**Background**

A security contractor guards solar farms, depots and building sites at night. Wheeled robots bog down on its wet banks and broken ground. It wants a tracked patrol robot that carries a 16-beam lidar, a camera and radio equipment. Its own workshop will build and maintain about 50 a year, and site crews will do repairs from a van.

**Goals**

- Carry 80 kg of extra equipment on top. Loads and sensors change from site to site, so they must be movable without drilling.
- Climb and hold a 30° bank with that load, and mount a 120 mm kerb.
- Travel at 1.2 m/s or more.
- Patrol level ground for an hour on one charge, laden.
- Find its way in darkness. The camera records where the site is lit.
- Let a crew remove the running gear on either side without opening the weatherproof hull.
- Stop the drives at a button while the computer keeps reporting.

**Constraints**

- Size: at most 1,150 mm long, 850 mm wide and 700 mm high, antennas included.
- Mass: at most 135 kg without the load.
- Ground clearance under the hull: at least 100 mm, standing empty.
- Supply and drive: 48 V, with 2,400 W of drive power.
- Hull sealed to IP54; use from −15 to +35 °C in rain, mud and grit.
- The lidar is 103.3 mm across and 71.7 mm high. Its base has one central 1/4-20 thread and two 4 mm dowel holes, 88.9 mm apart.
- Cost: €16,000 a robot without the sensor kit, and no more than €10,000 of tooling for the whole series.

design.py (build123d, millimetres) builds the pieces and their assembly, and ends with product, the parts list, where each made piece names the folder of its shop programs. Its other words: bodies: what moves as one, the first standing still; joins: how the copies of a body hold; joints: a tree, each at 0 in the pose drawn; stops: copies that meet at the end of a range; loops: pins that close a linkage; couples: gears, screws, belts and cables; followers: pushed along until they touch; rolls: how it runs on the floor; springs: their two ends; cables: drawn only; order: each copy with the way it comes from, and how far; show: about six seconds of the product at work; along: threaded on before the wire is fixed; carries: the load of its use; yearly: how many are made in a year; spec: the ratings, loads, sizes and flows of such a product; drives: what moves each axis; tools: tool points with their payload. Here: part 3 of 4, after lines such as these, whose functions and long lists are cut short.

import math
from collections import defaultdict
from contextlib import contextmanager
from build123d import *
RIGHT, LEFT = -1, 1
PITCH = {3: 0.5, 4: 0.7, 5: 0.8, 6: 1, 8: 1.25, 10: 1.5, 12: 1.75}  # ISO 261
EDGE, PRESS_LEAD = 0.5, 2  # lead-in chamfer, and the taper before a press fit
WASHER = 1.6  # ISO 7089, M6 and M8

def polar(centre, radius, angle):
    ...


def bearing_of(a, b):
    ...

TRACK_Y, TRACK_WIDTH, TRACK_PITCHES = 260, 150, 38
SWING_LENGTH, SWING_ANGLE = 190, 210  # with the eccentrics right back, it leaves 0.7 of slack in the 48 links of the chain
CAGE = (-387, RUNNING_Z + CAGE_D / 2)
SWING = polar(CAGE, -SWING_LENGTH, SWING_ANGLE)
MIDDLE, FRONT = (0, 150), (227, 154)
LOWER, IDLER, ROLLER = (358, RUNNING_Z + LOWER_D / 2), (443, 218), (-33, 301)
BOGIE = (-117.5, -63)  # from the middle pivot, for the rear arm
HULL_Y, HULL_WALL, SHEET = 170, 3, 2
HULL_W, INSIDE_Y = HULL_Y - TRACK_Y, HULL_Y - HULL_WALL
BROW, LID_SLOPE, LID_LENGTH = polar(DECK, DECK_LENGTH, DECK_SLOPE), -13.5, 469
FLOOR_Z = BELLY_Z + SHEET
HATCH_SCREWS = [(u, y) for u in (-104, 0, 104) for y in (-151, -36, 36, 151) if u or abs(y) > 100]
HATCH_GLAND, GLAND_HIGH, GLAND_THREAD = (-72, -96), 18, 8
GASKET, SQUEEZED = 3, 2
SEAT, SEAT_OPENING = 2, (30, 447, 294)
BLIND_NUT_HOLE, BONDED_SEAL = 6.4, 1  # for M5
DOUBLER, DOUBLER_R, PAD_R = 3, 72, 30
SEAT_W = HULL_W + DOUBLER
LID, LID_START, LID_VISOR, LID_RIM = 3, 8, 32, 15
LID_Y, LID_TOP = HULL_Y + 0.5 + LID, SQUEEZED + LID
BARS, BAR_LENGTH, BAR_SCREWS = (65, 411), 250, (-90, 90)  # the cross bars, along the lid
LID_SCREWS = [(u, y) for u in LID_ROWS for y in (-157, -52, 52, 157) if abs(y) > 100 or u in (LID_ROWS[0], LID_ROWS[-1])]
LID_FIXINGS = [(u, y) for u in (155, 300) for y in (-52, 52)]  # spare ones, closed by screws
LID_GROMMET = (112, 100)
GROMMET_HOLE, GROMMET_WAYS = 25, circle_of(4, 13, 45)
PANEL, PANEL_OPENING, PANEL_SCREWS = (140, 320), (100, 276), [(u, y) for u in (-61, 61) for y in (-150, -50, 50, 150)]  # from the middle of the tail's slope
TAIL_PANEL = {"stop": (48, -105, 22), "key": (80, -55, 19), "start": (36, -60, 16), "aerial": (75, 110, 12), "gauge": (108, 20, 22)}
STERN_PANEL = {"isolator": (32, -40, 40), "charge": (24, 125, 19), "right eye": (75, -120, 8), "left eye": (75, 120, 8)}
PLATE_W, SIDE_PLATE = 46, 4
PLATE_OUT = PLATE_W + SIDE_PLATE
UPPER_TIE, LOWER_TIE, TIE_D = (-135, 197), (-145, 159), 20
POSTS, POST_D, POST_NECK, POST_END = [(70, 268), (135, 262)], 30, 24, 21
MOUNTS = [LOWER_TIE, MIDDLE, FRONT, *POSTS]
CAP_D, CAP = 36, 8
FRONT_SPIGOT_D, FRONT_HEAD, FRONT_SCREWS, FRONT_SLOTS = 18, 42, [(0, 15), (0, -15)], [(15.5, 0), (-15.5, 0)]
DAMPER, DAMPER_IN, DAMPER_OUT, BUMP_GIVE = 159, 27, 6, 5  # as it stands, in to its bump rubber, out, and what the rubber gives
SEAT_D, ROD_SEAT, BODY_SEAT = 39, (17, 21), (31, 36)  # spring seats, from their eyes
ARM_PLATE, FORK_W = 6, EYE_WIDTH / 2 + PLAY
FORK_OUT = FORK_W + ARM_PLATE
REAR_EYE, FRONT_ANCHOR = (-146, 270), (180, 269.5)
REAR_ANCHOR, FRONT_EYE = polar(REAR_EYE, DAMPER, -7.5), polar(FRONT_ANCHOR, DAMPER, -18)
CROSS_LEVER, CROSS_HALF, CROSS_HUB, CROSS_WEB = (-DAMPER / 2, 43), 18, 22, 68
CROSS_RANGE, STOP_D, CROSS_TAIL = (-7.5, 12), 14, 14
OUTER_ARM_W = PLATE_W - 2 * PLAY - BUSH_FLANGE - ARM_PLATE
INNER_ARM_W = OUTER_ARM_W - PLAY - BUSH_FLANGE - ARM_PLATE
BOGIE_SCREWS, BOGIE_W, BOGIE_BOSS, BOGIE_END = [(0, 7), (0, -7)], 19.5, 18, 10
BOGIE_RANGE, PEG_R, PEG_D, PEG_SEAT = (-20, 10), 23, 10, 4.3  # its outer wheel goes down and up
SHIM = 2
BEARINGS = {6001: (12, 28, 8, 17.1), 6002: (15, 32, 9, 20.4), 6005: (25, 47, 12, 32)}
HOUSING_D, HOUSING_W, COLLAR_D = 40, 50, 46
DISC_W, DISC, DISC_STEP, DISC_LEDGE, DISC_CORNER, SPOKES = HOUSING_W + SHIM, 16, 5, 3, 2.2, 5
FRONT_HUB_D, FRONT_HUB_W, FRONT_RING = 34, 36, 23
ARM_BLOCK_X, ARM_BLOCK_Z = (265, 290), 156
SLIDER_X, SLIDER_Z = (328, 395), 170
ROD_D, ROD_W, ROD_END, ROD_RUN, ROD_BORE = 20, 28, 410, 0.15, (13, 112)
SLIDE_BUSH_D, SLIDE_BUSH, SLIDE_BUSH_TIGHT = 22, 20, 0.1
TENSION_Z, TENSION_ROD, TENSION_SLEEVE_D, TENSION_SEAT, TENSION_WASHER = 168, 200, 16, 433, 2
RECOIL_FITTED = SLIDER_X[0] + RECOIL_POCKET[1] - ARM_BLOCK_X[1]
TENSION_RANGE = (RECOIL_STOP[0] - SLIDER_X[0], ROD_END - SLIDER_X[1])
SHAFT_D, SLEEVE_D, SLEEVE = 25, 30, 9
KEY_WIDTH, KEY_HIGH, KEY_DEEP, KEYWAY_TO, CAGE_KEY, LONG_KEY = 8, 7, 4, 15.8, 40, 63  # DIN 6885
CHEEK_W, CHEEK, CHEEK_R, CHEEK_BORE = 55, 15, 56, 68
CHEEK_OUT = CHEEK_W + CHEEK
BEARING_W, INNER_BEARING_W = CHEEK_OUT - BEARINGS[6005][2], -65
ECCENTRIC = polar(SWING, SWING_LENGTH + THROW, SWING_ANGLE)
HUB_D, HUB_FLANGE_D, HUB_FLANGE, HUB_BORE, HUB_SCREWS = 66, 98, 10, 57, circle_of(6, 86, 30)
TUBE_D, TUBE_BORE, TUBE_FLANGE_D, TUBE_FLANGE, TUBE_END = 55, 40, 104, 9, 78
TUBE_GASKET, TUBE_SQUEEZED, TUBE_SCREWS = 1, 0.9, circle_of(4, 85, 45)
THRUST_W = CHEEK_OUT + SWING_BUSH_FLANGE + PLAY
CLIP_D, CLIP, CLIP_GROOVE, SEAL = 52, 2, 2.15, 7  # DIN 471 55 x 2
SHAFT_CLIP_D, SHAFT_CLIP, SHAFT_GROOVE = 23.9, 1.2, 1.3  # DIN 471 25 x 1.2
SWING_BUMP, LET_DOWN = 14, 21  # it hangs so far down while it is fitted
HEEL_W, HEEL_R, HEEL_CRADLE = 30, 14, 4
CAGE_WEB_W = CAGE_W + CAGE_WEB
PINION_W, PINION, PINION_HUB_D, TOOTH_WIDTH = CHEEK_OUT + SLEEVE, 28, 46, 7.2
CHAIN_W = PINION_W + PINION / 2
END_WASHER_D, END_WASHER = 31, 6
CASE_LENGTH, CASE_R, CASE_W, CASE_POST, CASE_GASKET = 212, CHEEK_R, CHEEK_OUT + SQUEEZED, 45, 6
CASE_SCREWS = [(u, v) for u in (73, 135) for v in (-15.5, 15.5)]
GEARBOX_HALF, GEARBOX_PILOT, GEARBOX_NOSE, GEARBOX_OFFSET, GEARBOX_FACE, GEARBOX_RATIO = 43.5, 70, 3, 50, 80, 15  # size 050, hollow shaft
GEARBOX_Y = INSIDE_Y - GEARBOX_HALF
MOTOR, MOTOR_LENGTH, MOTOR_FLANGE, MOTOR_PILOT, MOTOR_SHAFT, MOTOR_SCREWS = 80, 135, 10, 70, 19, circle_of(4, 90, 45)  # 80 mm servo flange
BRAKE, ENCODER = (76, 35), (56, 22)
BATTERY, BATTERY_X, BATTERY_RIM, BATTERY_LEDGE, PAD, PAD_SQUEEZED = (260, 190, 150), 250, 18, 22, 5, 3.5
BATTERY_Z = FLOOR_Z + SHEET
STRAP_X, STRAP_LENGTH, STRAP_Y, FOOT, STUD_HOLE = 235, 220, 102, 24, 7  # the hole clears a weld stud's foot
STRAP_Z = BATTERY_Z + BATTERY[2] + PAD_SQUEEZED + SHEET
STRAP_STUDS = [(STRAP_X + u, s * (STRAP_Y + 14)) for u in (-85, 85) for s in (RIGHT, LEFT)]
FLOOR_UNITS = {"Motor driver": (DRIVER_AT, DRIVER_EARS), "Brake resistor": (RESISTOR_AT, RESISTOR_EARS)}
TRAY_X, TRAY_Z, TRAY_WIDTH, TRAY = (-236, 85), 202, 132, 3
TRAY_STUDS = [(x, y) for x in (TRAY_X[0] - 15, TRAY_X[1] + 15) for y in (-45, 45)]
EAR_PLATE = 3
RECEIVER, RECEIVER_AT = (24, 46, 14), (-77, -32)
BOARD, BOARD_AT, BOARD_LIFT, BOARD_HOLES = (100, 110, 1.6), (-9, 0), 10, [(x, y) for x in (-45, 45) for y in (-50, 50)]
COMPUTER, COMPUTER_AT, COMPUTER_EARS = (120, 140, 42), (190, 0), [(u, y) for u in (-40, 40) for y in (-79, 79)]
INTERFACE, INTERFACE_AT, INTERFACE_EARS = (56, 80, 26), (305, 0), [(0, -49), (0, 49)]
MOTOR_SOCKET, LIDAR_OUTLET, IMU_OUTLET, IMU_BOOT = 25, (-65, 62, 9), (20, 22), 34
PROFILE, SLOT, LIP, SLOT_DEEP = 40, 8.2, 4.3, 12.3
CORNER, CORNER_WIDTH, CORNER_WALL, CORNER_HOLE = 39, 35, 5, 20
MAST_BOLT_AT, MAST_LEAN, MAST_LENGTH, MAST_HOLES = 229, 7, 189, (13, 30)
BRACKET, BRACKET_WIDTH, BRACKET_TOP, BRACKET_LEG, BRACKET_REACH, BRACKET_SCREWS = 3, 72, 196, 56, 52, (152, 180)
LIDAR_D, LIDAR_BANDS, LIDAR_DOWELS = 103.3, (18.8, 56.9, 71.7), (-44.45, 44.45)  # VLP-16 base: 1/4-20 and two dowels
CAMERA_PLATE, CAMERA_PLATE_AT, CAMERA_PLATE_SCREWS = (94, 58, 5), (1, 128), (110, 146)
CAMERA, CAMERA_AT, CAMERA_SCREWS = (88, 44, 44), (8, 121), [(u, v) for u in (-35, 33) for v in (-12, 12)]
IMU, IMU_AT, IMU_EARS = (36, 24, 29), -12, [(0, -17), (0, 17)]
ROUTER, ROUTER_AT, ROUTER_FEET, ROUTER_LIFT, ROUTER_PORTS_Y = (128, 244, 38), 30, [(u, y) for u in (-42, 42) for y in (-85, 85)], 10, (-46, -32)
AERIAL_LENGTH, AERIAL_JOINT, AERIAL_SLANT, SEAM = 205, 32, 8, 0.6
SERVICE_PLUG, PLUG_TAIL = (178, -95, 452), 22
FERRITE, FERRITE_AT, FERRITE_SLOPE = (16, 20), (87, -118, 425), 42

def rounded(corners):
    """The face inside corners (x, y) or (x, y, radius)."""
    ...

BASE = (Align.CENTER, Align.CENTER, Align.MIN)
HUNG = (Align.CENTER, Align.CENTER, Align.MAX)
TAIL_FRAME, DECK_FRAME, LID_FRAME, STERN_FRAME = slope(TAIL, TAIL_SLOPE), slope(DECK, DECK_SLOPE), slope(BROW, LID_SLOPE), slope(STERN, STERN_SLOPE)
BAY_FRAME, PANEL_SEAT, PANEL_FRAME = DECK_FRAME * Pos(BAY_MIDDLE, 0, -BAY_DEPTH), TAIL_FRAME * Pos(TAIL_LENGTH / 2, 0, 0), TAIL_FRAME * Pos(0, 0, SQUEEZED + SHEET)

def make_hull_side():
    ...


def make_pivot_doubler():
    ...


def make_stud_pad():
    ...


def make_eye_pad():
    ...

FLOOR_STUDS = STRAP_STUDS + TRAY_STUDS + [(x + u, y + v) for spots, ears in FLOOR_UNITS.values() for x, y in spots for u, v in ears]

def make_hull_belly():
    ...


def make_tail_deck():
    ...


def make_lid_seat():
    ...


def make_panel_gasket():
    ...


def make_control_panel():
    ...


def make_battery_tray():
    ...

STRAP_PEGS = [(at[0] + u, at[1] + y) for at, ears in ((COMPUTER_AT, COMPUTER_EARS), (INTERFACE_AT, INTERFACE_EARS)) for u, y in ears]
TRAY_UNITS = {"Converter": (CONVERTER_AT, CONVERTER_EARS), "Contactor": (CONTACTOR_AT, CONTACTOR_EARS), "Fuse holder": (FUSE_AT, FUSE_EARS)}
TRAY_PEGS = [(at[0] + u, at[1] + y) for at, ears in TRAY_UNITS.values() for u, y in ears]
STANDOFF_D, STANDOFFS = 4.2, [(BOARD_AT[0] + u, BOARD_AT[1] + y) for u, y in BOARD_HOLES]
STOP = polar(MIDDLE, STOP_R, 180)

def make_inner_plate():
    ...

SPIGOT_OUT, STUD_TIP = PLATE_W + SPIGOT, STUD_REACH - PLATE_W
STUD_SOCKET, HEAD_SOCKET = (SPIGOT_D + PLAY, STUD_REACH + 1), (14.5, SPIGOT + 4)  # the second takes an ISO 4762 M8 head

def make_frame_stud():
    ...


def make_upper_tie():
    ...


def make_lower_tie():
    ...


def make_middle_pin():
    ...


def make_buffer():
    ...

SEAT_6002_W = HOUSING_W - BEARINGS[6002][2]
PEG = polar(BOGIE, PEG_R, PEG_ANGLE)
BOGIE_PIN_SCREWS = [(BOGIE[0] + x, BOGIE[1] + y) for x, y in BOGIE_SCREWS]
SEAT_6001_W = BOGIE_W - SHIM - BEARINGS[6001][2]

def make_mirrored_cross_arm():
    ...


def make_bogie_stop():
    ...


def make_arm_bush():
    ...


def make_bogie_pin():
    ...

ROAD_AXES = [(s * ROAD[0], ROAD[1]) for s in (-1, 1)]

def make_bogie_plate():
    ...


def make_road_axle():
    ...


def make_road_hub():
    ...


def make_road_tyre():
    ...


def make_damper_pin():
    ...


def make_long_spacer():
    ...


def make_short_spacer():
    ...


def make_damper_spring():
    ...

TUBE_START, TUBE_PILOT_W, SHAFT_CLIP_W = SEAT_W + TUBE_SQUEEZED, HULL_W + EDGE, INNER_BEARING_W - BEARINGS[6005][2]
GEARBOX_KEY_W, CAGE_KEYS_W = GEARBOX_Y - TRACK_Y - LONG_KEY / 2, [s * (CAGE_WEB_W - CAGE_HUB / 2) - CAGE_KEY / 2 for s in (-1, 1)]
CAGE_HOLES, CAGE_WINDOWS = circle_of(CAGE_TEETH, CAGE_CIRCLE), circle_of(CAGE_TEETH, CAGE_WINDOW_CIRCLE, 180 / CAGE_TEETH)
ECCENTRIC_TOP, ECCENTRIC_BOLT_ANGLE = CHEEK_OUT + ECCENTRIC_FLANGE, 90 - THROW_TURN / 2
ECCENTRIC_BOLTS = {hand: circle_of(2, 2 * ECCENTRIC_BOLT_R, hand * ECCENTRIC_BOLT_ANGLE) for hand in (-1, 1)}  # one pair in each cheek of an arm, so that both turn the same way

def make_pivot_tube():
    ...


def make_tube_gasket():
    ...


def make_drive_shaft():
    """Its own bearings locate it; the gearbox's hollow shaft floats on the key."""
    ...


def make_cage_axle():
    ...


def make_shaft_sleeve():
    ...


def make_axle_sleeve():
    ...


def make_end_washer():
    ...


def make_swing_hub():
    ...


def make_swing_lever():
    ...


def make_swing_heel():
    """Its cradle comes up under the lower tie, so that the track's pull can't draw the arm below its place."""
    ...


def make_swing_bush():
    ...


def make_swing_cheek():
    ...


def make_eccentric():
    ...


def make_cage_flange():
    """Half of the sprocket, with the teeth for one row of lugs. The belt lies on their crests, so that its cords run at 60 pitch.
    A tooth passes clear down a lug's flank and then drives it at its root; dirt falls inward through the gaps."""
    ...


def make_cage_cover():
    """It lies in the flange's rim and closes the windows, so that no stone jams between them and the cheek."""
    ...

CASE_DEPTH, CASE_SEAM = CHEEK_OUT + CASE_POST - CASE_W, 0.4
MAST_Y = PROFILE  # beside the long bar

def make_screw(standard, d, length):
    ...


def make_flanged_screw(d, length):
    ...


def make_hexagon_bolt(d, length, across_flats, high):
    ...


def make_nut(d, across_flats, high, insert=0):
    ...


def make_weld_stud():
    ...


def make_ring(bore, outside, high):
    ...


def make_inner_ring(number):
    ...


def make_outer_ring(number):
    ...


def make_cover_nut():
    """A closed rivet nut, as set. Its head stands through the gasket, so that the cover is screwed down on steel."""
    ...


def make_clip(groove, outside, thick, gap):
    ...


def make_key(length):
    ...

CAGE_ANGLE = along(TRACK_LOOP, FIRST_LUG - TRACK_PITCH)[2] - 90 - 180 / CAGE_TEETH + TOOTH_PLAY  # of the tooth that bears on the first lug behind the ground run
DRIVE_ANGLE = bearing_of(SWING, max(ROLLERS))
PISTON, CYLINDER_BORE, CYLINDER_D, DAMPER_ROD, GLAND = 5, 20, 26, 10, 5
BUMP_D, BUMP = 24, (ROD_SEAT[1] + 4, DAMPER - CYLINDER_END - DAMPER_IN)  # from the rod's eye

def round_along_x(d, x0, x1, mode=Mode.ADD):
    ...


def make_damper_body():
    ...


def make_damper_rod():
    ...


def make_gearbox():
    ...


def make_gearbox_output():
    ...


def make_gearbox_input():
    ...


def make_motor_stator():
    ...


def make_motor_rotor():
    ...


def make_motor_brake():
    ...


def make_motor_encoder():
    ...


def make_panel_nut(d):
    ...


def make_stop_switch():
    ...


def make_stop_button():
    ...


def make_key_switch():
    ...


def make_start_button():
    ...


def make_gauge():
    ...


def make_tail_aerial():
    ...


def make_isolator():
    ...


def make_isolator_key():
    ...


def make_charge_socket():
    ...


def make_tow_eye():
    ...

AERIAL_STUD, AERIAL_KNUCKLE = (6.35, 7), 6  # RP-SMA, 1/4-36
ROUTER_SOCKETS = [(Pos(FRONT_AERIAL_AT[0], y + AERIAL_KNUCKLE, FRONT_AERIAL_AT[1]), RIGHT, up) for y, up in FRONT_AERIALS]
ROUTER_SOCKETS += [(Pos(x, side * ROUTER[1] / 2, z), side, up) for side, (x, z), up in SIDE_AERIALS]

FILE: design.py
def make_router_aerial(slant):
    wide, thick = 13, 11
    with BuildPart() as part:
        with BuildSketch(Plane.YZ.offset(6)):
            with Locations((0, AERIAL_KNUCKLE + 0.5)):
                RectangleRounded(wide, thick, 4)
        extrude(amount=AERIAL_LENGTH - 6)
        split(bisect_by=Plane((AERIAL_LENGTH - slant / 2 - EDGE, 0, 0), z_dir=(wide, slant, 0)), keep=Keep.BOTTOM)
        with BuildSketch(Plane.YZ.offset(AERIAL_JOINT)):  # the seam between knuckle and blade
            with Locations((0, AERIAL_KNUCKLE + 0.5)):
                Rectangle(wide, thick)
                RectangleRounded(wide - 2 * SEAM, thick - 2 * SEAM, 4, mode=Mode.SUBTRACT)
        extrude(amount=2 * SEAM, mode=Mode.SUBTRACT)
        Cylinder(7.5, 2 * AERIAL_KNUCKLE + 1, align=BASE)
        Cylinder(AERIAL_STUD[0] / 2, AERIAL_STUD[1], align=HUNG)
    return part.part


def make_ferrite():
    with BuildPart() as part:
        Cylinder(FERRITE[0] / 2, FERRITE[1])
        fillet(part.edges().filter_by(GeomType.CIRCLE), 3)
        Hole(5 / 2)
    return part.part


def make_service_plug():
    with BuildPart() as part:
        extrude(Plane.XZ * rounded([(-PLUG_TAIL, -4), (-12, -5), (-8, -11), (14, -16, 2), (14, 16, 2), (-8, 11), (-12, 5), (-PLUG_TAIL, 4)]), 7.5, both=True)
        with Locations((14, 0, 0)):
            Box(12, 8, 17)
        with Locations((0, 0, -12.5), (0, 0, 12.5)):
            round_along_x(6, -18, 12)
        with Locations((5.5 - PLUG_TAIL, 0, 0)), GridLocations(3, 13, 3, 2):
            Box(1.2, 5, 11, mode=Mode.SUBTRACT)  # the ribs of its strain relief
    return part.part


# ---------------------------------------------------------------- where each copy stands, and the order in which it goes in

places, bodies, joins, order = defaultdict(list), defaultdict(list, hull=[]), [], [[]]
joints, stops, loops, couples, followers, springs, drives = [], [], [], [], [], [], []
UP, DOWN, AHEAD, BACK = Vector(0, 0, 1), Vector(0, 0, -1), Vector(1, 0, 0), Vector(-1, 0, 0)


def axis_of(place, local=UP):
    return (place * Pos(local)).position - place.position


def listed(vector):
    return [round(v, 4) + 0 for v in Vector(vector)]


def spot(side, point, w=0):
    return Vector(point[0], side * (TRACK_Y + w), point[1])


def across(side, point, w=0, angle=0, way=1):
    """A frame at w on an axis across a track unit; its z points outward, or inward if way is -1."""
    x, z = polar((0, 0), 1, angle)
    return Location(Plane(spot(side, point, w), (x, 0, z), (0, side * way, 0)))


def upright(side, point, w, thick, flip=1):
    """The frame of a plate that stands from w to w + thick; flip = -1 turns it front to back."""
    faces = sorted((spot(side, point, v) for v in (w, w + thick)), key=lambda p: flip * p.Y)
    return Location(Plane(faces[1], (flip, 0, 0), (0, -flip, 0)))


def lengthwise(side, x, w, z):
    return Location(Plane(spot(side, (x, z), w), (0, 1, 0), AHEAD))


def copy_of(piece, place, body="hull"):
    places[piece].append(place)
    bodies[body].append(f"{piece}-{len(places[piece])}")
    return bodies[body][-1]


def step(names, way=UP, travel=60, **more):
    how = more or {"from": listed(way), "travel": travel}
    order[-1].append({"put": names, **(how if order[-1] else {})})


def put(piece, where, body="hull", way=None, travel=60, **more):
    """Adds one copy, or several; unless told otherwise it comes down its own z."""
    many = where if isinstance(where, list) else [where]
    names = [copy_of(piece, place, body) for place in many]
    step(names, axis_of(many[0]) if way is None else way, travel, **more)
    return names if many is where else names[0]


def put_unit(parts, way=UP, travel=60):
    names = [copy_of(*part) for part in parts]
    step(names, way, travel)
    return names


@contextmanager
def group(name, way=UP, travel=200, **more):
    order.append([])
    yield
    steps = order.pop()
    order[-1].append({"group": name, "steps": steps})
    order[-1].append({"put": ["@" + name], **((more or {"from": listed(way), "travel": travel}) if len(order[-1]) > 1 else {})})


def join(how, first, *others):
    joins.extend([first, other, how] for other in others)


def bearing(number, place, shaft_body, housing_body, housing):
    _, outer = put_unit([(f"Inner ring {number}", place, shaft_body), (f"Outer ring {number}", place, housing_body)], axis_of(place), 140)
    join("press", outer, housing)


def bush(place, body, seat):
    join("press", put("Arm bush", place, body), seat)


def hinge(name, on, side, point, axis=1, **more):
    joints.append(dict(name=name, type="hinge", on=on, moves=name, at=listed(spot(side, point)), axis=[0, axis, 0], **more))


def around(frame, points, z=0):
    return [frame * Pos(x, y, z) for x, y in points]


FLIP = Rot(180, 0, 0)
SIDES = {RIGHT: "right", LEFT: "left"}


def sealed(screw, d, seats, **way):
    """Screws that go through the hull's skin, each on a bonded seal."""
    put(f"Bonded seal M{d}", seats, **way)
    put(screw, [seat * Pos(0, 0, BONDED_SEAL) for seat in seats], **way)


def weld_hull():
    belly = put("Hull belly", Location())
    for stud in put("Weld stud M5x12", around(Location(), FLOOR_STUDS, FLOOR_Z)):  # they leave the floor unpierced
        join("weld", stud, belly)
    join("weld", put("Battery tray", Pos(BATTERY_X, 0, FLOOR_Z), travel=300), belly)  # spot welds
    sides = [put("Hull side", upright(side, (0, 0), HULL_W - HULL_WALL, HULL_WALL), way=(0, side, 0)) for side in SIDES]
    for side, wall in zip(SIDES, sides):
        pads = [put("Pivot doubler", upright(side, (0, 0), HULL_W, DOUBLER), way=(0, side, 0)), *put("Stud pad", [across(side, point, HULL_W) for point in MOUNTS[1:]])]
        join("weld", wall, belly, *pads)  # all round, so that they seal
        for stud, plate in zip(put("Frame stud", [across(side, point) for point in MOUNTS]), pads):  # a jig holds their shoulders in one plane
            join("weld", stud, plate, wall)
    join("weld", belly, *put("Eye pad", [STERN_FRAME * Pos(u, y, -SHEET) * FLIP for u, y, d in STERN_PANEL.values() if d == 8]))
    join("weld", deck := put("Tail deck", Location(), travel=200), belly, *sides)
    join("weld", seat := put("Lid seat", LID_FRAME * Pos(0, 0, -SEAT), way=UP, travel=200), belly, deck, *sides)
    for sheet, frame, screws in ((deck, BAY_FRAME, HATCH_SCREWS), (deck, PANEL_SEAT, PANEL_SCREWS), (seat, LID_FRAME, LID_SCREWS)):
        for nut in put("Cover nut", around(frame, screws)):  # they are set once the hull is coated
            join("stake", nut, sheet)


def fit_stern(*names):
    """The nuts go in by the opening for the control panel."""
    for name in names:
        u, y, d = STERN_PANEL[name]
        place = STERN_FRAME * Pos(u, y)
        if d == 8:
            put("Bonded seal M8", place)
            put("Tow eye", place * Pos(0, 0, BONDED_SEAL))
        else:
            put_unit([(piece, place) for piece in PANEL_PIECES[name]], axis_of(place), 80)
        nut, grip = ("Nut M8", SHEET + DOUBLER) if d == 8 else (f"Panel nut M{d}", SHEET)
        put(nut, place * Pos(0, 0, -grip) * FLIP, path=[listed(-60 * axis_of(place)), [0, -y, 0], [0, 0, 300]])


def fit_panel():
    put("Panel gasket", PANEL_SEAT * Pos(0, 0, (SQUEEZED - GASKET) / 2))
    with group("control panel", axis_of(PANEL_SEAT), 80):
        put("Control panel", PANEL_SEAT * Pos(0, 0, SQUEEZED))
        for name, (u, y, d) in TAIL_PANEL.items():
            put_unit([(piece, PANEL_FRAME * Pos(u, y)) for piece in PANEL_PIECES[name]], axis_of(PANEL_FRAME))
            put(f"Panel nut M{d}", PANEL_FRAME * Pos(u, y, -SHEET) * FLIP)
    put("Button screw M5x16", around(PANEL_SEAT, PANEL_SCREWS, SQUEEZED + SHEET))


PANEL_PIECES = {"stop": ["Stop switch", "Stop button"], "key": ["Key switch"], "start": ["Start button"], "aerial": ["Tail aerial"], "gauge": ["Battery gauge"],
                "isolator": ["Isolator", "Isolator key"], "charge": ["Charge socket"]}


def motor_frame(side):
    return Location(Plane((SWING[0] + GEARBOX_FACE, side * GEARBOX_Y, SWING[1] + GEARBOX_OFFSET), (0, 1, 0), BACK))


def end_washer(place, body):
    put("End washer", place, body)
    put("Countersunk screw M8x25", place * Pos(0, 0, END_WASHER), body)


def washered(screw, d, seats, body="hull", travel=60):
    put(f"Washer M{d}", seats, body)
    put(screw, [seat * Pos(0, 0, WASHER) for seat in seats], body, travel=travel)


def key(shaft, start, length, body, kind="Key"):
    put(f"{kind} 8x7x{length}", shaft * Pos(SHAFT_D / 2 - KEY_DEEP, 0, start + length / 2) * Rot(0, 90, 0), body, travel=10)


def fit_drive(side):
    name, out = SIDES[side], Vector(0, side, 0)
    shaft, rotor, motor, axis = f"{name} drive shaft", f"{name} motor rotor", motor_frame(side), across(side, SWING, 0, DRIVE_ANGLE)
    with group(f"{name} gearmotor", path=[listed(-30 * out), [0, 0, 15], [390, 0, 0], [0, 0, 300]]):
        _, output, quill = put_unit([("Gearbox", upright(side, SWING, GEARBOX_Y - TRACK_Y, 0)), ("Gearbox output", axis * Pos(0, 0, GEARBOX_Y - TRACK_Y), shaft), ("Gearbox input", motor, rotor)])
        stator, magnets, *_ = put_unit([("Motor stator", motor), ("Motor rotor", motor, rotor), ("Motor brake", motor * Pos(0, 0, -MOTOR_LENGTH)), ("Motor encoder", motor * Pos(0, 0, -MOTOR_LENGTH - BRAKE[1]))], AHEAD)
        put("Cap screw M6x20", around(motor * Pos(0, 0, -MOTOR_FLANGE) * FLIP, MOTOR_SCREWS), travel=210)
    put("Tube gasket", across(side, SWING, SEAT_W - (TUBE_GASKET - TUBE_SQUEEZED) / 2))
    with group(f"{name} pivot tube", out):
        tube = put("Pivot tube", across(side, SWING))
        spindle = put("Drive shaft", axis, shaft, travel=300)
        bearing(6005, across(side, SWING, INNER_BEARING_W, way=-1), shaft, "hull", tube)
        bearing(6005, across(side, SWING, BEARING_W), shaft, "hull", tube)
        join("snap", put("Circlip 25", across(side, SWING, SHAFT_CLIP_W, DRIVE_ANGLE, -1), shaft, travel=120), spindle)
        put("Shaft sleeve", across(side, SWING, CHEEK_OUT), shaft)
        join("press", put("Shaft seal", across(side, SWING, TUBE_END - SEAL)), tube)
        key(axis, GEARBOX_KEY_W, LONG_KEY, shaft)
    sealed("Button screw M8x30", 8, around(across(side, SWING, TUBE_START + TUBE_FLANGE), TUBE_SCREWS), travel=200)
    hinge(shaft, "hull", side, SWING)
    joints.append(dict(name=rotor, type="hinge", on="hull", moves=rotor, at=listed(motor.position), axis=[1, 0, 0]))
    couples.append(dict(follows=rotor, drive=shaft, ratio=GEARBOX_RATIO, between=[quill, output], unit=True))
    # 3.8 N m at 3,000 rpm and 9.2 N m peak, times 15 at 90% and 1.25 at 97%
    drives.append(dict(joint=f"{name} track", by=[stator, magnets], rated=62, peak=150, speed=960, brake=True))
    return tube


def fit_swing_arm(side, tube):
    name, out = SIDES[side], Vector(0, side, 0)
    arm, wheel, axle, flanges = f"{name} swing arm", f"{name} track", across(side, CAGE, 0, CAGE_ANGLE), []

    def cheek(way):
        with group(f"{name} {'outer' if way > 0 else 'inner'} cheek", way * out):
            plate = put("Swing cheek", frame := across(side, SWING, way * CHEEK_W, SWING_ANGLE, way), arm)
            housing = put("Eccentric", turning := across(side, ECCENTRIC, 0, SWING_ANGLE, way), arm)
            washered("Hexagon bolt M6x12", 6, around(turning, ECCENTRIC_BOLTS[side * way], ECCENTRIC_TOP), arm)
            bearing(6005, across(side, CAGE, way * BEARING_W, way=way), wheel, arm, housing)
        put("Countersunk screw M6x25", around(frame, HUB_SCREWS, CHEEK), arm)
        return plate

    with group(arm, turn=dict(at=listed(spot(side, SWING)), axis=[0, -1, 0], angle=LET_DOWN), path=[listed(200 * out)]):
        hub = put("Swing hub", across(side, SWING, 0, SWING_ANGLE), arm)
        for w in (FORK_W, -FORK_OUT):
            join("weld", hub, lever := put("Swing lever", upright(side, SWING, w, ARM_PLATE), arm, way=Vector(1, 0, 0.9).normalized()))
        for w in (-HEEL_W - ARM_PLATE, HEEL_W):
            join("weld", hub, heel := put("Swing heel", upright(side, SWING, w, ARM_PLATE), arm, way=Vector(1, 0, -1.2).normalized()))
        for way in (1, -1):
            join("press", put("Swing bush", across(side, SWING, way * CHEEK_OUT, way=way), arm), hub)
        cheek(-1)
        with group(f"{name} cage sprocket", out):
            put("Cage axle", axle, wheel)
            for w in CAGE_KEYS_W:
                key(axle, w, CAGE_KEY, wheel)
            for way in (-1, 1):
                flanges.append(put("Cage flange", frame := across(side, CAGE, 0, CAGE_ANGLE, way), wheel, travel=100))
                put("Axle sleeve", frame * Pos(0, 0, CAGE_WEB_W), wheel)
                put("Cage cover", frame * Pos(0, 0, CAGE_WEB_W), wheel, travel=100)
                put("Flanged screw M6x8", around(frame, CAGE_HOLES, CAGE_WEB_W + SHEET), wheel)
        outer = cheek(1)
        end_washer(across(side, CAGE, -CHEEK_OUT, way=-1), wheel)
        put("Shaft sleeve", across(side, CAGE, CHEEK_OUT), wheel)
    join("snap", put("Circlip 55", across(side, SWING, THRUST_W, SWING_ANGLE)), tube)
    hinge(wheel, arm, side, CAGE)
    return lever, heel, outer, flanges


def fit_chain(side, cheek):
    name = SIDES[side]
    arm, sprockets = f"{name} swing arm", []
    for point, angle, piece, body in ((SWING, DRIVE_ANGLE, "Small chain sprocket", f"{name} drive shaft"), (CAGE, CAGE_ANGLE, "Large chain sprocket", f"{name} track")):
        key(axis := across(side, point, 0, angle), PINION_W, PINION, body, "Square key")
        sprockets.append(put(piece, axis * Pos(0, 0, PINION_W), body))
        end_washer(axis * Pos(0, 0, PINION_W + PINION), body)
    chain = put("Drive chain", upright(side, (0, 0), CHAIN_W, 0), arm, in_place="wound")
    couples.append(dict(follows=f"{name} drive shaft", drive=f"{name} track", between=sprockets, belt=chain))
    case = across(side, SWING, 0, SWING_ANGLE)
    put("Hexagon spacer M5x45", around(case, CASE_SCREWS, CHEEK_OUT), arm)
    join("glue", put("Case gasket", case * Pos(0, 0, CHEEK_OUT), arm), cheek)
    with group(f"{name} chain case", axis_of(case), 80):
        join("weld", put("Case band", case * Pos(0, 0, CASE_W), arm), put("Case face", case * Pos(0, 0, CASE_W + CASE_DEPTH), arm))
    put("Button screw M5x10", around(case, CASE_SCREWS, CASE_W + CASE_DEPTH + SHEET), arm)

def damper(side, name, anchor, eye, on, moved, way, sleeves=True):
    """A coil-over damper: its rod's eye turns at anchor on one body, and its cylinder's eye at eye on the other."""
    rod_body, cylinder_body = f"{name} eye", f"{name} stroke"
    ends = across(side, anchor, 0, bearing_of(anchor, eye)), across(side, eye, 0, bearing_of(eye, anchor))
    heading = axis_of(ends[0], AHEAD)
    with group(name, way, 120):
        parts = put_unit([("Damper rod", ends[0], rod_body), ("Damper cylinder", ends[1], cylinder_body), ("Damper bump stop", ends[0] * Pos(BUMP[0], 0, 0) * Rot(0, 90, 0), rod_body)])
        coil = put("Damper spring", ends[0] * Pos(ROD_SEAT[1], 0, 0) * Rot(0, 90, 0), travel=160)
        put("Preload collar", ends[1] * Pos(BODY_SEAT[1], 0, 0) * Rot(0, -90, 0), cylinder_body)
        for point, body, flip in ((anchor, on, 1), (eye, moved, -1)):
            if sleeves:
                put("Eye sleeve", across(side, point), body)
            else:
                put("Damper pin", across(side, point, way=flip), body, travel=80)
                put("Short spacer", across(side, point, way=flip), body)
                put("Long spacer", across(side, point, way=-flip), body)
    hinge(rod_body, on, side, anchor)
    joints.append(dict(name=cylinder_body, type="slide", on=rod_body, moves=cylinder_body, at=listed(spot(side, eye)), axis=listed(heading), range=[-DAMPER_IN, DAMPER_OUT]))
    loops.append(dict(between=[cylinder_body, moved], at=listed(spot(side, eye)), axis=[0, 1, 0]))
    springs.append({"copy": coil, "from": [rod_body, listed(spot(side, anchor) + ROD_SEAT[1] * heading)], "to": [cylinder_body, listed(spot(side, eye) - BODY_SEAT[1] * heading)]})
    return parts


def eye_bolt(side, point, body, screw="Button screw M8x40", nut="Lock nut M8"):
    put(screw, across(side, point, FORK_OUT), body)
    put(nut, across(side, point, -FORK_OUT, way=-1), body, travel=15)


def swing_for(pivot, eye, anchor, length):
    """How far an arm turns until its damper has that length."""
    a, b = math.dist(pivot, eye), math.dist(pivot, anchor)
    now, then = (math.degrees(math.acos((a * a + b * b - c * c) / (2 * a * b))) for c in (DAMPER, length))
    return math.trunc(10 * (now - then)) / 10


def spoked_wheel(side, point, piece, angle, name, on, housing):
    put("Wheel axle", across(side, point), name, travel=160)
    for way in (-1, 1):
        frame = across(side, point, 0, angle, way)
        bearing(6002, frame * Pos(0, 0, SEAT_6002_W), name, on, housing)
        put("Shim ring 15", frame * Pos(0, 0, HOUSING_W), name)
        disc = put(piece, frame * Pos(0, 0, DISC_W + DISC / 2), name)
        put("Wide washer M8", frame * Pos(0, 0, DISC_W + DISC), name)
        put("Cap screw M8x20", frame * Pos(0, 0, DISC_W + DISC + 2), name)
    hinge(name, on, side, point)
    return [(name, disc)]


def weld_fork(side, piece, body, *cores):
    """Two plates that are slid on and welded either side of their cores."""
    plates = [put(piece, upright(side, (0, 0), w, ARM_PLATE), body, way=(0, side * w / abs(w), 0), travel=80) for w in (FORK_W, -FORK_OUT)]
    for plate in plates:
        join("weld", plate, *cores)
    return plates


def fit_bogie(side, flip, name, arm, way):
    """flip is 1 for the rear bogie and -1 for the front one."""
    pivot, wheels = (MIDDLE[0] + flip * BOGIE[0], MIDDLE[1] + BOGIE[1]), []
    axes = [(pivot[0] + x, pivot[1] + z) for x, z in ROAD_AXES]
    with group(name, way):
        put("Bogie pin", across(side, pivot, way=flip), arm)
        for face in (-1, 1):
            with group(f"{name} {'outer' if face > 0 else 'inner'} plate", (0, side * face, 0), 60):
                plate = put("Bogie plate", upright(side, pivot, face * BOGIE_W, face * ARM_PLATE, flip), name)
                bush(across(side, pivot, face * BOGIE_W, way=-face), name, plate)
            for point, end in zip(axes, ("rear", "front") if face < 0 else ()):
                wheels.append(fit_road_wheel(side, point, f"{name} {end} wheel", name))
            put("Flanged screw M6x12", [across(side, point, face * (BOGIE_W + ARM_PLATE), way=face) for point in axes], name)
            if face < 0:
                inner = plate
    hinge(name, arm, side, pivot, flip, range=list(BOGIE_RANGE))
    return inner, wheels


def fit_road_wheel(side, point, name, bogie):
    with group(name, (0, side, 0), 80):
        hub = put("Road hub", across(side, point), name)
        join("overmould", tyre := put("Road tyre", across(side, point), name), hub)
        put("Road axle", across(side, point), bogie)
        for way in (1, -1):
            bearing(6001, across(side, point, way * SEAT_6001_W, way=way), bogie, name, hub)
            put("Shim ring 12", across(side, point, way * (BOGIE_W - SHIM), way=way), bogie)
    hinge(name, bogie, side, point)
    return name, tyre


def fit_cross_arms(side):
    """The two arms interleave: each has one plate in the inner layer and one in the outer."""
    name, out = SIDES[side], Vector(0, side, 0)
    arms = {1: f"{name} rear cross arm", -1: f"{name} front cross arm"}
    eyes = {flip: (MIDDLE[0] + flip * CROSS_LEVER[0], MIDDLE[1] + CROSS_LEVER[1]) for flip in arms}
    plates, pegs, bogies, wheels = {}, {}, {}, []

    def plate(flip, face, w):
        with group(f"{arms[flip]} {'outer' if face > 0 else 'inner'} plate", face * out, 80):
            plates[flip] = put("Cross arm" if flip == side * face else "Mirrored cross arm", upright(side, MIDDLE, face * w, face * ARM_PLATE, flip), arms[flip])
            bush(across(side, MIDDLE, face * (w + ARM_PLATE), way=face), arms[flip], plates[flip])

    def screws(flip, face, w):
        points = [(MIDDLE[0] + flip * x, MIDDLE[1] + z) for x, z in (*BOGIE_PIN_SCREWS, CROSS_LEVER)]
        put("Flanged screw M5x12", [across(side, point, face * (w + ARM_PLATE), way=face) for point in points], arms[flip])

    with group(f"{name} crossed arms", out):
        put("Middle pin", across(side, MIDDLE))
        plate(1, 1, INNER_ARM_W)
        damper(side, f"{name} middle damper", eyes[1], eyes[-1], arms[1], arms[-1], -out, sleeves=False)
        plate(-1, -1, INNER_ARM_W)
        for flip, end in ((1, "rear"), (-1, "front")):
            hinge(arms[flip], "hull", side, MIDDLE, flip, range=list(CROSS_RANGE))
            bogies[flip] = f"{name} {end} bogie", *fit_bogie(side, flip, f"{name} {end} bogie", arms[flip], -flip * out)
            pegs[flip] = put("Bogie stop", across(side, (MIDDLE[0] + flip * PEG[0], MIDDLE[1] + PEG[1]), way=flip), arms[flip], way=-flip * out, travel=100)
            screws(flip, flip, INNER_ARM_W)
        for flip in arms:
            plate(flip, -flip, OUTER_ARM_W)
            screws(flip, -flip, OUTER_ARM_W)
    pin = put("Stop pin", across(side, STOP), travel=120)
    for flip in arms:
        bogie, slotted, pair = bogies[flip]
        stops.extend(dict(joint=arms[flip], at=end, between=[plates[flip], pin]) for end in CROSS_RANGE)
        stops.extend(dict(joint=bogie, at=end, between=[slotted, pegs[flip]]) for end in BOGIE_RANGE)
        wheels += pair
    return wheels


def fit_front_arm(side):
    name, out = SIDES[side], Vector(0, side, 0)
    arm, carrier, setting = f"{name} front arm", f"{name} carrier", f"{name} tension nut"
    with group(arm, out):
        hub = put("Front hub", across(side, FRONT), arm)
        noses = weld_fork(side, "Front arm plate", arm, hub)
        join("weld", block := put("Arm block", lengthwise(side, ARM_BLOCK_X[0], 0, 0), arm, way=out, travel=100), *noses)
        for way in (1, -1):
            bush(across(side, FRONT, way * FRONT_HUB_W, way=way), arm, hub)
        join("press", block, *put("Guide rod", [lengthwise(side, 0, w, FRONT[1]) for w in (-ROD_W, ROD_W)], arm))
        put("Threaded rod M10x200", lengthwise(side, ARM_BLOCK_X[0] + TENSION_ROD, 0, TENSION_Z), arm)  # set with high-strength compound
        coil = put("Recoil spring", lengthwise(side, ARM_BLOCK_X[1], 0, TENSION_Z), arm, travel=200)
        with group(carrier, AHEAD):
            slider = put("Slider", lengthwise(side, SLIDER_X[0], 0, 0), carrier)
            with group(f"{carrier} fork", AHEAD, 120):
                housings = [put("Axle housing", across(side, LOWER), carrier)]
                plates = [put("Carrier plate", upright(side, (0, 0), -FORK_OUT, ARM_PLATE), carrier, way=-out)]
                housings.append(put("Axle housing", across(side, IDLER), carrier, travel=80))
                plates.append(put("Carrier plate", upright(side, (0, 0), FORK_W, ARM_PLATE), carrier, way=out))
            for plate in plates:
                join("weld", plate, slider, *housings)
            for x, way in ((SLIDER_X[0], BACK), (SLIDER_X[1] - SLIDE_BUSH, AHEAD)):
                join("press", slider, *put("Slide bush", [lengthwise(side, x, w, FRONT[1]) for w in (-ROD_W, ROD_W)], carrier, way=way))
        put("Tension sleeve", lengthwise(side, 0, 0, TENSION_Z), carrier, travel=100)
        seat = put("Washer M10", lengthwise(side, TENSION_SEAT, 0, TENSION_Z), carrier)
        nut = put("Lock nut M10", lengthwise(side, TENSION_SEAT + TENSION_WASHER, 0, TENSION_Z), setting)
        ends = [lengthwise(side, ROD_END, w, FRONT[1]) for w in (-ROD_W, ROD_W)]
        washers = put("Wide washer M8", ends, arm)
        put("Cap screw M8x20", [end * Pos(0, 0, 2) for end in ends], arm)
        wheels = spoked_wheel(side, LOWER, "Lower disc", 89, f"{name} lower wheel", carrier, housings[0]) + spoked_wheel(side, IDLER, "Idler disc", -5, f"{name} idler", carrier, housings[1])
        put("Front pin", across(side, FRONT), travel=120)
        put("Front spacer", across(side, FRONT), way=-out)
    put("Cap screw M8x110", across(side, FRONT, SPIGOT_OUT - HEAD_SOCKET[1]), travel=130)
    rod, cylinder, rubber = damper(side, f"{name} front damper", FRONT_ANCHOR, FRONT_EYE, "hull", arm, Vector(0.3, 0, 0.95).normalized())
    eye_bolt(side, FRONT_ANCHOR, "hull")
    eye_bolt(side, FRONT_EYE, arm)
    reach = [swing_for(FRONT, FRONT_EYE, FRONT_ANCHOR, DAMPER + change) for change in (DAMPER_OUT, -DAMPER_IN)]
    hinge(arm, "hull", side, FRONT, -1, range=reach)
    stops.extend(dict(joint=arm, at=end, between=[part, cylinder]) for end, part in zip(reach, (rod, rubber)))
    feet, turning = [listed(spot(side, (ARM_BLOCK_X[1] + x, TENSION_Z))) for x in (0, RECOIL_FITTED)], [360 * x / PITCH[10] for x in TENSION_RANGE]
    joints.append(dict(name=carrier, type="slide", on=arm, moves=carrier, at=listed(spot(side, (SLIDER_X[0], FRONT[1]))), axis=[1, 0, 0], range=list(TENSION_RANGE)))
    joints.append(dict(name=setting, type="screw", on=arm, moves=setting, at=listed(spot(side, (TENSION_SEAT, TENSION_Z))), axis=[1, 0, 0], pitch=PITCH[10], range=turning, holds_by=[nut, seat]))
    followers.append(dict(joint=carrier, between=[seat, nut], toward=1))
    springs.append({"copy": coil, "from": [arm, feet[0]], "to": [carrier, feet[1]]})
    stops.extend(dict(joint=carrier, at=end, between=[slider, part]) for end, part in zip(TENSION_RANGE, (noses[0], washers[0])))
    return wheels


def fit_track_unit(side):
    name, out = SIDES[side], Vector(0, side, 0)
    arm = f"{name} swing arm"
    tube = fit_drive(side)
    with group(f"{name} inner plate", out):
        put("Inner plate", upright(side, (0, 0), -PLATE_OUT, SIDE_PLATE))
        with group(f"{name} upper tie", out):
            join("glue", put("Upper tie", across(side, UPPER_TIE)), buffer := put("Buffer", across(side, UPPER_TIE), travel=80))
        washered("Cap screw M8x20", 8, [across(side, UPPER_TIE, -PLATE_OUT, way=-1)])
    wheels = fit_cross_arms(side)
    with group(f"{name} spine", out):
        spine = [put("Spine plate", upright(side, (0, 0), -FORK_OUT, ARM_PLATE))]
        cores = [put("Axle housing", across(side, ROLLER), travel=80), *put("Spine post", [across(side, point) for point in POSTS], way=-out)]
        spine.append(put("Spine plate", upright(side, (0, 0), FORK_W, ARM_PLATE), way=out))
        for plate in spine:
            join("weld", plate, *cores)
        wheels += spoked_wheel(side, ROLLER, "Roller disc", 37, f"{name} top roller", "hull", cores[0])
        damper(side, f"{name} rear damper", REAR_ANCHOR, REAR_EYE, "hull", arm, (spot(side, REAR_EYE) - spot(side, REAR_ANCHOR)).normalized())
        eye_bolt(side, REAR_ANCHOR, "hull")
    washered("Cap screw M8x90", 8, [across(side, point, POST_END) for point in POSTS], travel=110)
    wheels += fit_front_arm(side)
    lever, heel, cheek, flanges = fit_swing_arm(side, tube)
    # The endless track is slipped over the wheels while the swing arm hangs down and the tension nut holds the carrier right back.
    track = put("Track", upright(side, (0, 0), 0, 0), in_place="wound")
    tie = put("Lower tie", across(side, LOWER_TIE), travel=140)
    eye_bolt(side, REAR_EYE, arm, "Button screw M8x35", "Thin nut M8")  # both stay between the rows of lugs
    hinge(arm, "hull", side, SWING, range=[0, SWING_BUMP])
    stops.extend([dict(joint=arm, at=0, between=[heel, tie]), dict(joint=arm, at=SWING_BUMP, between=[lever, buffer])])
    put("Outer plate", upright(side, (0, 0), PLATE_W, SIDE_PLATE), way=out, travel=100)
    washered("Cap screw M8x20", 8, [across(side, UPPER_TIE, PLATE_OUT)])
    washered("Cap screw M8x120", 8, [across(side, LOWER_TIE, PLATE_OUT)], travel=140)
    put("Cap screw M5x10", around(across(side, FRONT), FRONT_SCREWS, PLATE_OUT))
    put("Pivot cap", across(side, MIDDLE, PLATE_OUT))
    put("Countersunk screw M8x120", across(side, MIDDLE, PLATE_OUT + CAP), travel=140)
    fit_chain(side, cheek)
    # The teeth of both flanges drive the track by its lugs, and the track turns the free wheels, as a toothed belt does.
    couples.extend(dict(follows=wheel, drive=f"{name} track", between=[rim, flanges[1]], belt=track) for wheel, rim in wheels)
    return [f"{name} track", flanges[1]]


def on_floor(at, z=FLOOR_Z):
    return Pos(at[0], at[1], z)


BOARD_FRAME = on_floor(BOARD_AT, TRAY_Z + BOARD_LIFT)


def fit_floor(piece):
    """Drivers and braking resistors lie on the steel floor, which carries their heat outside."""
    spots, ears = FLOOR_UNITS[piece]
    for at, turn in zip(spots, (0, 180)):
        put(piece, on_floor(at) * Rot(0, 0, turn), travel=400)
        put("Flange nut M5", around(on_floor(at), ears, EAR_PLATE), travel=400)


def fit_electrics():
    with group("electronics", path=[[0, 0, 55], [335, 0, 0], [22, 0, 40], [0, 0, 300]]):
        tray = put("Electronics tray", Location())
        for piece, points in (("Clinch stud M4x12", TRAY_PEGS), ("Standoff M3x13", STANDOFFS)):
            join("press", tray, *put(piece, around(Location(), points, TRAY_Z - TRAY), way=DOWN))
        for piece, (at, ears) in TRAY_UNITS.items():
            put(piece, on_floor(at, TRAY_Z), travel=80)
            put("Lock nut M4", around(on_floor(at, TRAY_Z), ears, EAR_PLATE))
        join("glue", put("Receiver", on_floor(RECEIVER_AT, TRAY_Z)), tray)  # foam tape
        put("Control board", BOARD_FRAME)
        put("Button screw M3x8", around(BOARD_FRAME, BOARD_HOLES, BOARD[2]))
    put("Flange nut M5", around(Location(), TRAY_STUDS, FLOOR_Z + TRAY), travel=400)
    put("Battery", Pos(BATTERY_X, 0, BATTERY_Z), travel=300)
    with group("battery strap", travel=300):
        strap = put("Battery strap", Location())
        join("press", strap, *put("Clinch stud M5x12", around(Location(), STRAP_PEGS, STRAP_Z - SHEET), way=DOWN))
        join("glue", put("Battery pad", Pos(STRAP_X, 0, STRAP_Z - SHEET - PAD), way=DOWN), strap)
        for piece, at, ears in (("Computer", COMPUTER_AT, COMPUTER_EARS), ("Lidar interface", INTERFACE_AT, INTERFACE_EARS)):
            put(piece, on_floor(at, STRAP_Z))
            put("Lock nut M5", around(on_floor(at, STRAP_Z), ears, EAR_PLATE))
    put("Flange nut M5", around(Location(), STRAP_STUDS, FLOOR_Z + SHEET), travel=400)


HATCH_FRAME = BAY_FRAME * Pos(0, 0, SQUEEZED + SHEET)
ROUTER_FRAME = HATCH_FRAME * Pos(ROUTER_AT, 0, 0)


def fit_router():
    put("Hatch gasket", BAY_FRAME * Pos(0, 0, (SQUEEZED - GASKET) / 2))
    with group("hatch", axis_of(BAY_FRAME), 80):
        put("Hatch", HATCH_FRAME * Pos(0, 0, -SHEET))
        put("Hatch gland", HATCH_FRAME * Pos(*HATCH_GLAND))
        put(f"Panel nut M{GROMMET_HOLE}", HATCH_FRAME * Pos(*HATCH_GLAND, -SHEET) * FLIP)
        put("Router", ROUTER_FRAME)
        sealed("Button screw M4x10", 4, around(ROUTER_FRAME * Pos(0, 0, -SHEET) * FLIP, ROUTER_FEET))
    put("Button screw M5x16", around(HATCH_FRAME, HATCH_SCREWS))
    for place, side, up in ROUTER_SOCKETS:
        put("Black router aerial" if place.position.Y == -ROUTER[1] / 2 else "Router aerial", ROUTER_FRAME * place * Rot(-90 * side, 0, -side * up), path=[[0, side * 10, 0], [0, 0, 100]])


BAR_FRAME = LID_FRAME * Pos(0, 0, LID_TOP + PROFILE / 2)
MAST_FRAME = Pos((BAR_FRAME * Pos(MAST_BOLT_AT, 0, 0)).position) * Rot(0, MAST_LEAN, 0) * Pos(0, 0, -MAST_HOLES[0])
CAMERA_FRAME = MAST_FRAME * Pos(CAMERA_AT[0], MAST_Y - PROFILE / 2 - CAMERA_PLATE[2] - CAMERA[1] / 2, CAMERA_AT[1])
IMU_FRAME, LIDAR_FRAME = CAMERA_FRAME * Pos(IMU_AT, 0, CAMERA[2] / 2), MAST_FRAME * Pos(0, 0, BRACKET_TOP)
REARWARD = Rot(0, -90, 0)
IMU_PLUG, FERRITE_FRAME = IMU_FRAME * Pos(-IMU[0] / 2 - IMU_OUTLET[0], 0, IMU_OUTLET[1]) * REARWARD, Pos(FERRITE_AT) * Rot(0, 90 - FERRITE_SLOPE, 0)


def slot_nut(face, d=8, end=1):
    """face lies on a profile, with x along the slot; the nut is slid in from that end, or from the other."""
    put(f"Slot nut M{d}", face * Pos(0, 0, -LIP), way=end * axis_of(face, AHEAD), travel=340)


def mast_face(z, side):
    return MAST_FRAME * Pos(0, MAST_Y + side * PROFILE / 2, z) * Rot(-90 * side, 0, -90 * side)


def corner_legs(corner):
    return corner * Pos(CORNER_HOLE, 0, 0), corner * Pos(0, 0, CORNER_HOLE) * Rot(0, 90, 0)


def fit_mast():
    skew = math.radians(-LID_SLOPE - MAST_LEAN)
    foot = BAR_FRAME * Pos(MAST_BOLT_AT - (PROFILE / 2 + CORNER_HOLE) * math.tan(skew), PROFILE / 2, PROFILE / 2) * Rot(0, 0, -90)
    slot_nut(corner_legs(foot)[0] * Rot(0, 0, 90))
    with group("mast", (0, 1, 0)):
        put("Mast", MAST_FRAME * Pos(0, MAST_Y, 0))
        slot_nut(mast_face(MAST_HOLES[0] + (PROFILE / 2 + CORNER_HOLE) / math.cos(skew), RIGHT))
        for z in CAMERA_PLATE_SCREWS:
            slot_nut(mast_face(z, RIGHT), 5)
        for z in BRACKET_SCREWS:
            slot_nut(mast_face(z, LEFT))
    put("Cap screw M8x50", mast_face(MAST_HOLES[0], LEFT))
    put("Mast bracket", foot, travel=20)
    for leg in corner_legs(foot):
        put("Cap screw M8x16", leg * Pos(0, 0, CORNER_WALL), travel=20)


def fit_sensors():
    plate = MAST_FRAME * Pos(0, MAST_Y - PROFILE / 2, 0) * Rot(90, 0, 0)
    put("Camera plate", plate)
    put("Countersunk screw M5x16", [plate * Pos(0, z, CAMERA_PLATE[2]) for z in CAMERA_PLATE_SCREWS])
    with group("camera", (0, -1, 0), 60):
        put_unit([("Camera", CAMERA_FRAME), *[("Camera terminal", CAMERA_FRAME * Pos(-CAMERA[0] / 2 - 6, -11, z)) for z in (-19, 5)]])
        put("Lens", CAMERA_FRAME * Pos(CAMERA[0] / 2, 0, 0) * Rot(0, 90, 0))
        put_unit([("Inertial sensor", IMU_FRAME), ("Plug boot", IMU_PLUG)], axis_of(IMU_FRAME))
        put("Button screw M3x8", around(IMU_FRAME, IMU_EARS, EAR_PLATE))
    put("Cap screw M3x10", [plate * Pos(CAMERA_AT[0] + u, CAMERA_AT[1] + v) * FLIP for u, v in CAMERA_SCREWS])
    with group("lidar", axis_of(MAST_FRAME), 80):
        bracket = put("Lidar bracket", MAST_FRAME)
        join("press", bracket, *put("Dowel 4x8", [LIDAR_FRAME * Pos(0, y, -BRACKET) for y in LIDAR_DOWELS]))
        base, _, _, rotor = put_unit([("Lidar base", LIDAR_FRAME), ("Lidar window", LIDAR_FRAME * Pos(0, 0, LIDAR_BANDS[0])), ("Lidar cap", LIDAR_FRAME * Pos(0, 0, LIDAR_BANDS[1])),
                                      ("Lidar rotor", LIDAR_FRAME * Pos(0, 0, LIDAR_BANDS[0] + 0.1), "lidar scan")], axis_of(MAST_FRAME))
        put("Lidar screw", LIDAR_FRAME * Pos(0, 0, -BRACKET) * FLIP)
    washered("Cap screw M8x16", 8, [mast_face(z, LEFT) * Pos(0, 0, BRACKET) for z in BRACKET_SCREWS])
    joints.append(dict(name="lidar scan", type="hinge", on="hull", moves="lidar scan", at=listed(LIDAR_FRAME.position), axis=listed(axis_of(LIDAR_FRAME))))
    drives.append(dict(joint="lidar scan", by=[base, rotor], rated=0.02, peak=0.05, speed=3600))  # 10 Hz; the torques are estimates


def fit_lid():
    lid_top = LID_FRAME * Pos(0, 0, LID_TOP)
    feet = [lid_top * Pos(s, y) * FLIP * Rot(0, 0, 90) for s in BARS for y in BAR_SCREWS]
    put("Lid gasket", LID_FRAME * Pos(0, 0, (SQUEEZED - GASKET) / 2))
    with group("lid", axis_of(LID_FRAME), 80):
        lid = put("Lid", lid_top)
        join("press", lid, *put("Blind nut M5", around(lid_top * FLIP, LID_FIXINGS, LID)))
        put("Button screw M5x8", around(lid_top, LID_FIXINGS))
        join("snap", put("Lid grommet", lid_top * Pos(*LID_GROMMET)), lid)
        with group("sensor frame", axis_of(LID_FRAME), 80):
            put("Long bar", BAR_FRAME * Pos(BARS[0] + PROFILE / 2, 0, 0) * Rot(0, 90, 0))
            slot_nut(BAR_FRAME * Pos(MAST_BOLT_AT, PROFILE / 2, 0) * Rot(-90, 0, 0))
            fit_mast()
            for s, end, soles in zip(BARS, (1, -1), (feet[:2], feet[2:])):
                corners = [BAR_FRAME * Location(Plane((s + end * PROFILE / 2, side * PROFILE / 2, 0), (end, 0, 0), (0, side, 0))) for side in SIDES]
                for corner in corners:
                    slot_nut(corner_legs(corner)[0], end=-1)
                put("Cross bar", BAR_FRAME * Pos(s, BAR_LENGTH / 2, 0) * Rot(90, 0, 0), way=-end * axis_of(BAR_FRAME, AHEAD))
                for corner, sole, side in zip(corners, soles, SIDES):
                    slot_nut(sole, end=side * round(axis_of(sole, AHEAD).Y))
                    slot_nut(corner_legs(corner)[1], end=-1)
                    put("Corner bracket", corner, travel=120)
                    for leg in corner_legs(corner):
                        put("Cap screw M8x16", leg * Pos(0, 0, CORNER_WALL), travel=20)
        sealed("Button screw M8x14", 8, [sole * Pos(0, 0, LID) for sole in feet])
    put("Button screw M5x16", around(lid_top, LID_SCREWS))
    fit_sensors()


weld_hull()
fit_stern("charge", "right eye", "left eye")
fit_floor("Brake resistor")
sprockets = [fit_track_unit(side) for side in SIDES]
fit_stern("isolator")
fit_floor("Motor driver")
fit_electrics()
fit_panel()
fit_router()
fit_lid()
put("Ferrite", FERRITE_FRAME, way=(0, -1, 0))
put("Service plug", Pos(*SERVICE_PLUG))


def copies(piece, shape):
    return [place * shape for place in places[piece]]


if __name__ == "__main__":
    assembly = Compound(children=[
        *copies("Hull belly", make_hull_belly()),  # Hull belly
        *copies("Weld stud M5x12", make_weld_stud()),  # Weld stud M5x12
        *copies("Battery tray", make_battery_tray()),  # Battery tray
        *copies("Hull side", make_hull_side()),  # Hull side
        *copies("Stud pad", make_stud_pad()),  # Stud pad
        *copies("Pivot doubler", make_pivot_doubler()),  # Pivot doubler
        *copies("Frame stud", make_frame_stud()),  # Frame stud
        *copies("Eye pad", make_eye_pad()),  # Eye pad
        *copies("Tail deck", make_tail_deck()),  # Tail deck
        *copies("Cover nut", make_cover_nut()),  # Cover nut
        *copies("Lid seat", make_lid_seat()),  # Lid seat
        *copies("Panel gasket", make_panel_gasket()),  # Panel gasket
        *copies("Control panel", make_control_panel()),  # Control panel
        *copies("Stop switch", make_stop_switch()),  # Stop switch
        *copies("Stop button", make_stop_button()),  # Stop button
        *copies("Panel nut M22", make_panel_nut(22)),  # Panel nut M22
        *copies("Key switch", make_key_switch()),  # Key switch
        *copies("Panel nut M19", make_panel_nut(19)),  # Panel nut M19
        *copies("Start button", make_start_button()),  # Start button
        *copies("Panel nut M16", make_panel_nut(16)),  # Panel nut M16
        *copies("Tail aerial", make_tail_aerial()),  # Tail aerial
        *copies("Panel nut M12", make_panel_nut(12)),  # Panel nut M12
        *copies("Battery gauge", make_gauge()),  # Battery gauge
        *copies("Isolator", make_isolator()),  # Isolator
        *copies("Isolator key", make_isolator_key()),  # Isolator key
        *copies("Panel nut M40", make_panel_nut(40)),  # Panel nut M40
        *copies("Charge socket", make_charge_socket()),  # Charge socket
        *copies("Bonded seal M8", make_ring(8.7, 14, BONDED_SEAL)),  # Bonded seal M8
        *copies("Tow eye", make_tow_eye()),  # Tow eye
        *copies("Nut M8", make_nut(8, 13, 6.8)),  # Nut M8
        *copies("Gearbox", make_gearbox()),  # Gearbox
        *copies("Gearbox output", make_gearbox_output()),  # Gearbox output
        *copies("Gearbox input", make_gearbox_input()),  # Gearbox input
        *copies("Motor stator", make_motor_stator()),  # Motor stator
        *copies("Motor rotor", make_motor_rotor()),  # Motor rotor
        *copies("Motor brake", make_motor_brake()),  # Motor brake
        *copies("Motor encoder", make_motor_encoder()),  # Motor encoder
        *copies("Cap screw M6x20", make_screw("ISO4762", 6, 20)),  # Cap screw M6x20
        *copies("Tube gasket", make_tube_gasket()),  # Tube gasket
        *copies("Pivot tube", make_pivot_tube()),  # Pivot tube
        *copies("Drive shaft", make_drive_shaft()),  # Drive shaft
        *copies("Inner ring 6005", make_inner_ring(6005)),  # Inner ring 6005
        *copies("Outer ring 6005", make_outer_ring(6005)),  # Outer ring 6005
        *copies("Shaft sleeve", make_shaft_sleeve()),  # Shaft sleeve
        *copies("Circlip 25", make_clip(SHAFT_CLIP_D, 30, SHAFT_CLIP, 3)),  # Circlip 25
        *copies("Shaft seal", make_ring(SLEEVE_D, BEARINGS[6005][1], SEAL)),  # Shaft seal
        *copies("Key 8x7x63", make_key(LONG_KEY)),  # Key 8x7x63
        *copies("Button screw M8x30", make_screw("ISO7380", 8, 30)),  # Button screw M8x30
        *copies("End washer", make_end_washer()),  # End washer
        *copies("Countersunk screw M8x25", make_screw("ISO10642", 8, 25)),  # Countersunk screw M8x25
        *copies("Swing hub", make_swing_hub()),  # Swing hub
        *copies("Swing lever", make_swing_lever()),  # Swing lever
        *copies("Swing heel", make_swing_heel()),  # Swing heel
        *copies("Swing bush", make_swing_bush()),  # Swing bush
        *copies("Swing cheek", make_swing_cheek()),  # Swing cheek
        *copies("Eccentric", make_eccentric()),  # Eccentric
        *copies("Washer M6", make_ring(6.4, 12, WASHER)),  # Washer M6
        *copies("Hexagon bolt M6x12", make_hexagon_bolt(6, 12, 10, 4)),  # Hexagon bolt M6x12
        *copies("Countersunk screw M6x25", make_screw("ISO10642", 6, 25)),  # Countersunk screw M6x25
        *copies("Cage axle", make_cage_axle()),  # Cage axle
        *copies("Key 8x7x40", make_key(CAGE_KEY)),  # Key 8x7x40
        *copies("Cage flange", make_cage_flange()),  # Cage flange
        *copies("Cage cover", make_cage_cover()),  # Cage cover
        *copies("Flanged screw M6x8", make_flanged_screw(6, 8)),  # Flanged screw M6x8
        *copies("Axle sleeve", make_axle_sleeve()),  # Axle sleeve
        *copies("Circlip 55", make_clip(CLIP_D, 62, CLIP, 6)),  # Circlip 55
        *copies("Inner plate", make_inner_plate()),  # Inner plate
        *copies("Upper tie", make_upper_tie()),  # Upper tie
        *copies("Buffer", make_buffer()),  # Buffer
        *copies("Lower tie", make_lower_tie()),  # Lower tie
        *copies("Cap screw M8x120", make_screw("ISO4762", 8, 120)),  # Cap screw M8x120
        *copies("Middle pin", make_middle_pin()),  # Middle pin
        *copies("Mirrored cross arm", make_mirrored_cross_arm()),  # Mirrored cross arm
        *copies("Arm bush", make_arm_bush()),  # Arm bush
        *copies("Damper rod", make_damper_rod()),  # Damper rod
        *copies("Damper cylinder", make_damper_body()),  # Damper cylinder
        *copies("Damper bump stop", make_ring(DAMPER_ROD, BUMP_D, BUMP[1] - BUMP[0])),  # Damper bump stop
        *copies("Damper spring", make_damper_spring()),  # Damper spring
        *copies("Preload collar", make_ring(CYLINDER_D, SEAT_D, BODY_SEAT[1] - BODY_SEAT[0])),  # Preload collar
        *copies("Damper pin", make_damper_pin()),  # Damper pin
        *copies("Short spacer", make_short_spacer()),  # Short spacer
        *copies("Long spacer", make_long_spacer()),  # Long spacer
        *copies("Bogie pin", make_bogie_pin()),  # Bogie pin
        *copies("Bogie plate", make_bogie_plate()),  # Bogie plate
        *copies("Road hub", make_road_hub()),  # Road hub
        *copies("Road tyre", make_road_tyre()),  # Road tyre
        *copies("Road axle", make_road_axle()),  # Road axle
        *copies("Inner ring 6001", make_inner_ring(6001)),  # Inner ring 6001
        *copies("Outer ring 6001", make_outer_ring(6001)),  # Outer ring 6001
        *copies("Shim ring 12", make_ring(12, 17, SHIM)),  # Shim ring 12
        *copies("Flanged screw M6x12", make_flanged_screw(6, 12)),  # Flanged screw M6x12
        *copies("Bogie stop", make_bogie_stop()),  # Bogie stop
        *copies("Flanged screw M5x12", make_flanged_screw(5, 12)),  # Flanged screw M5x12
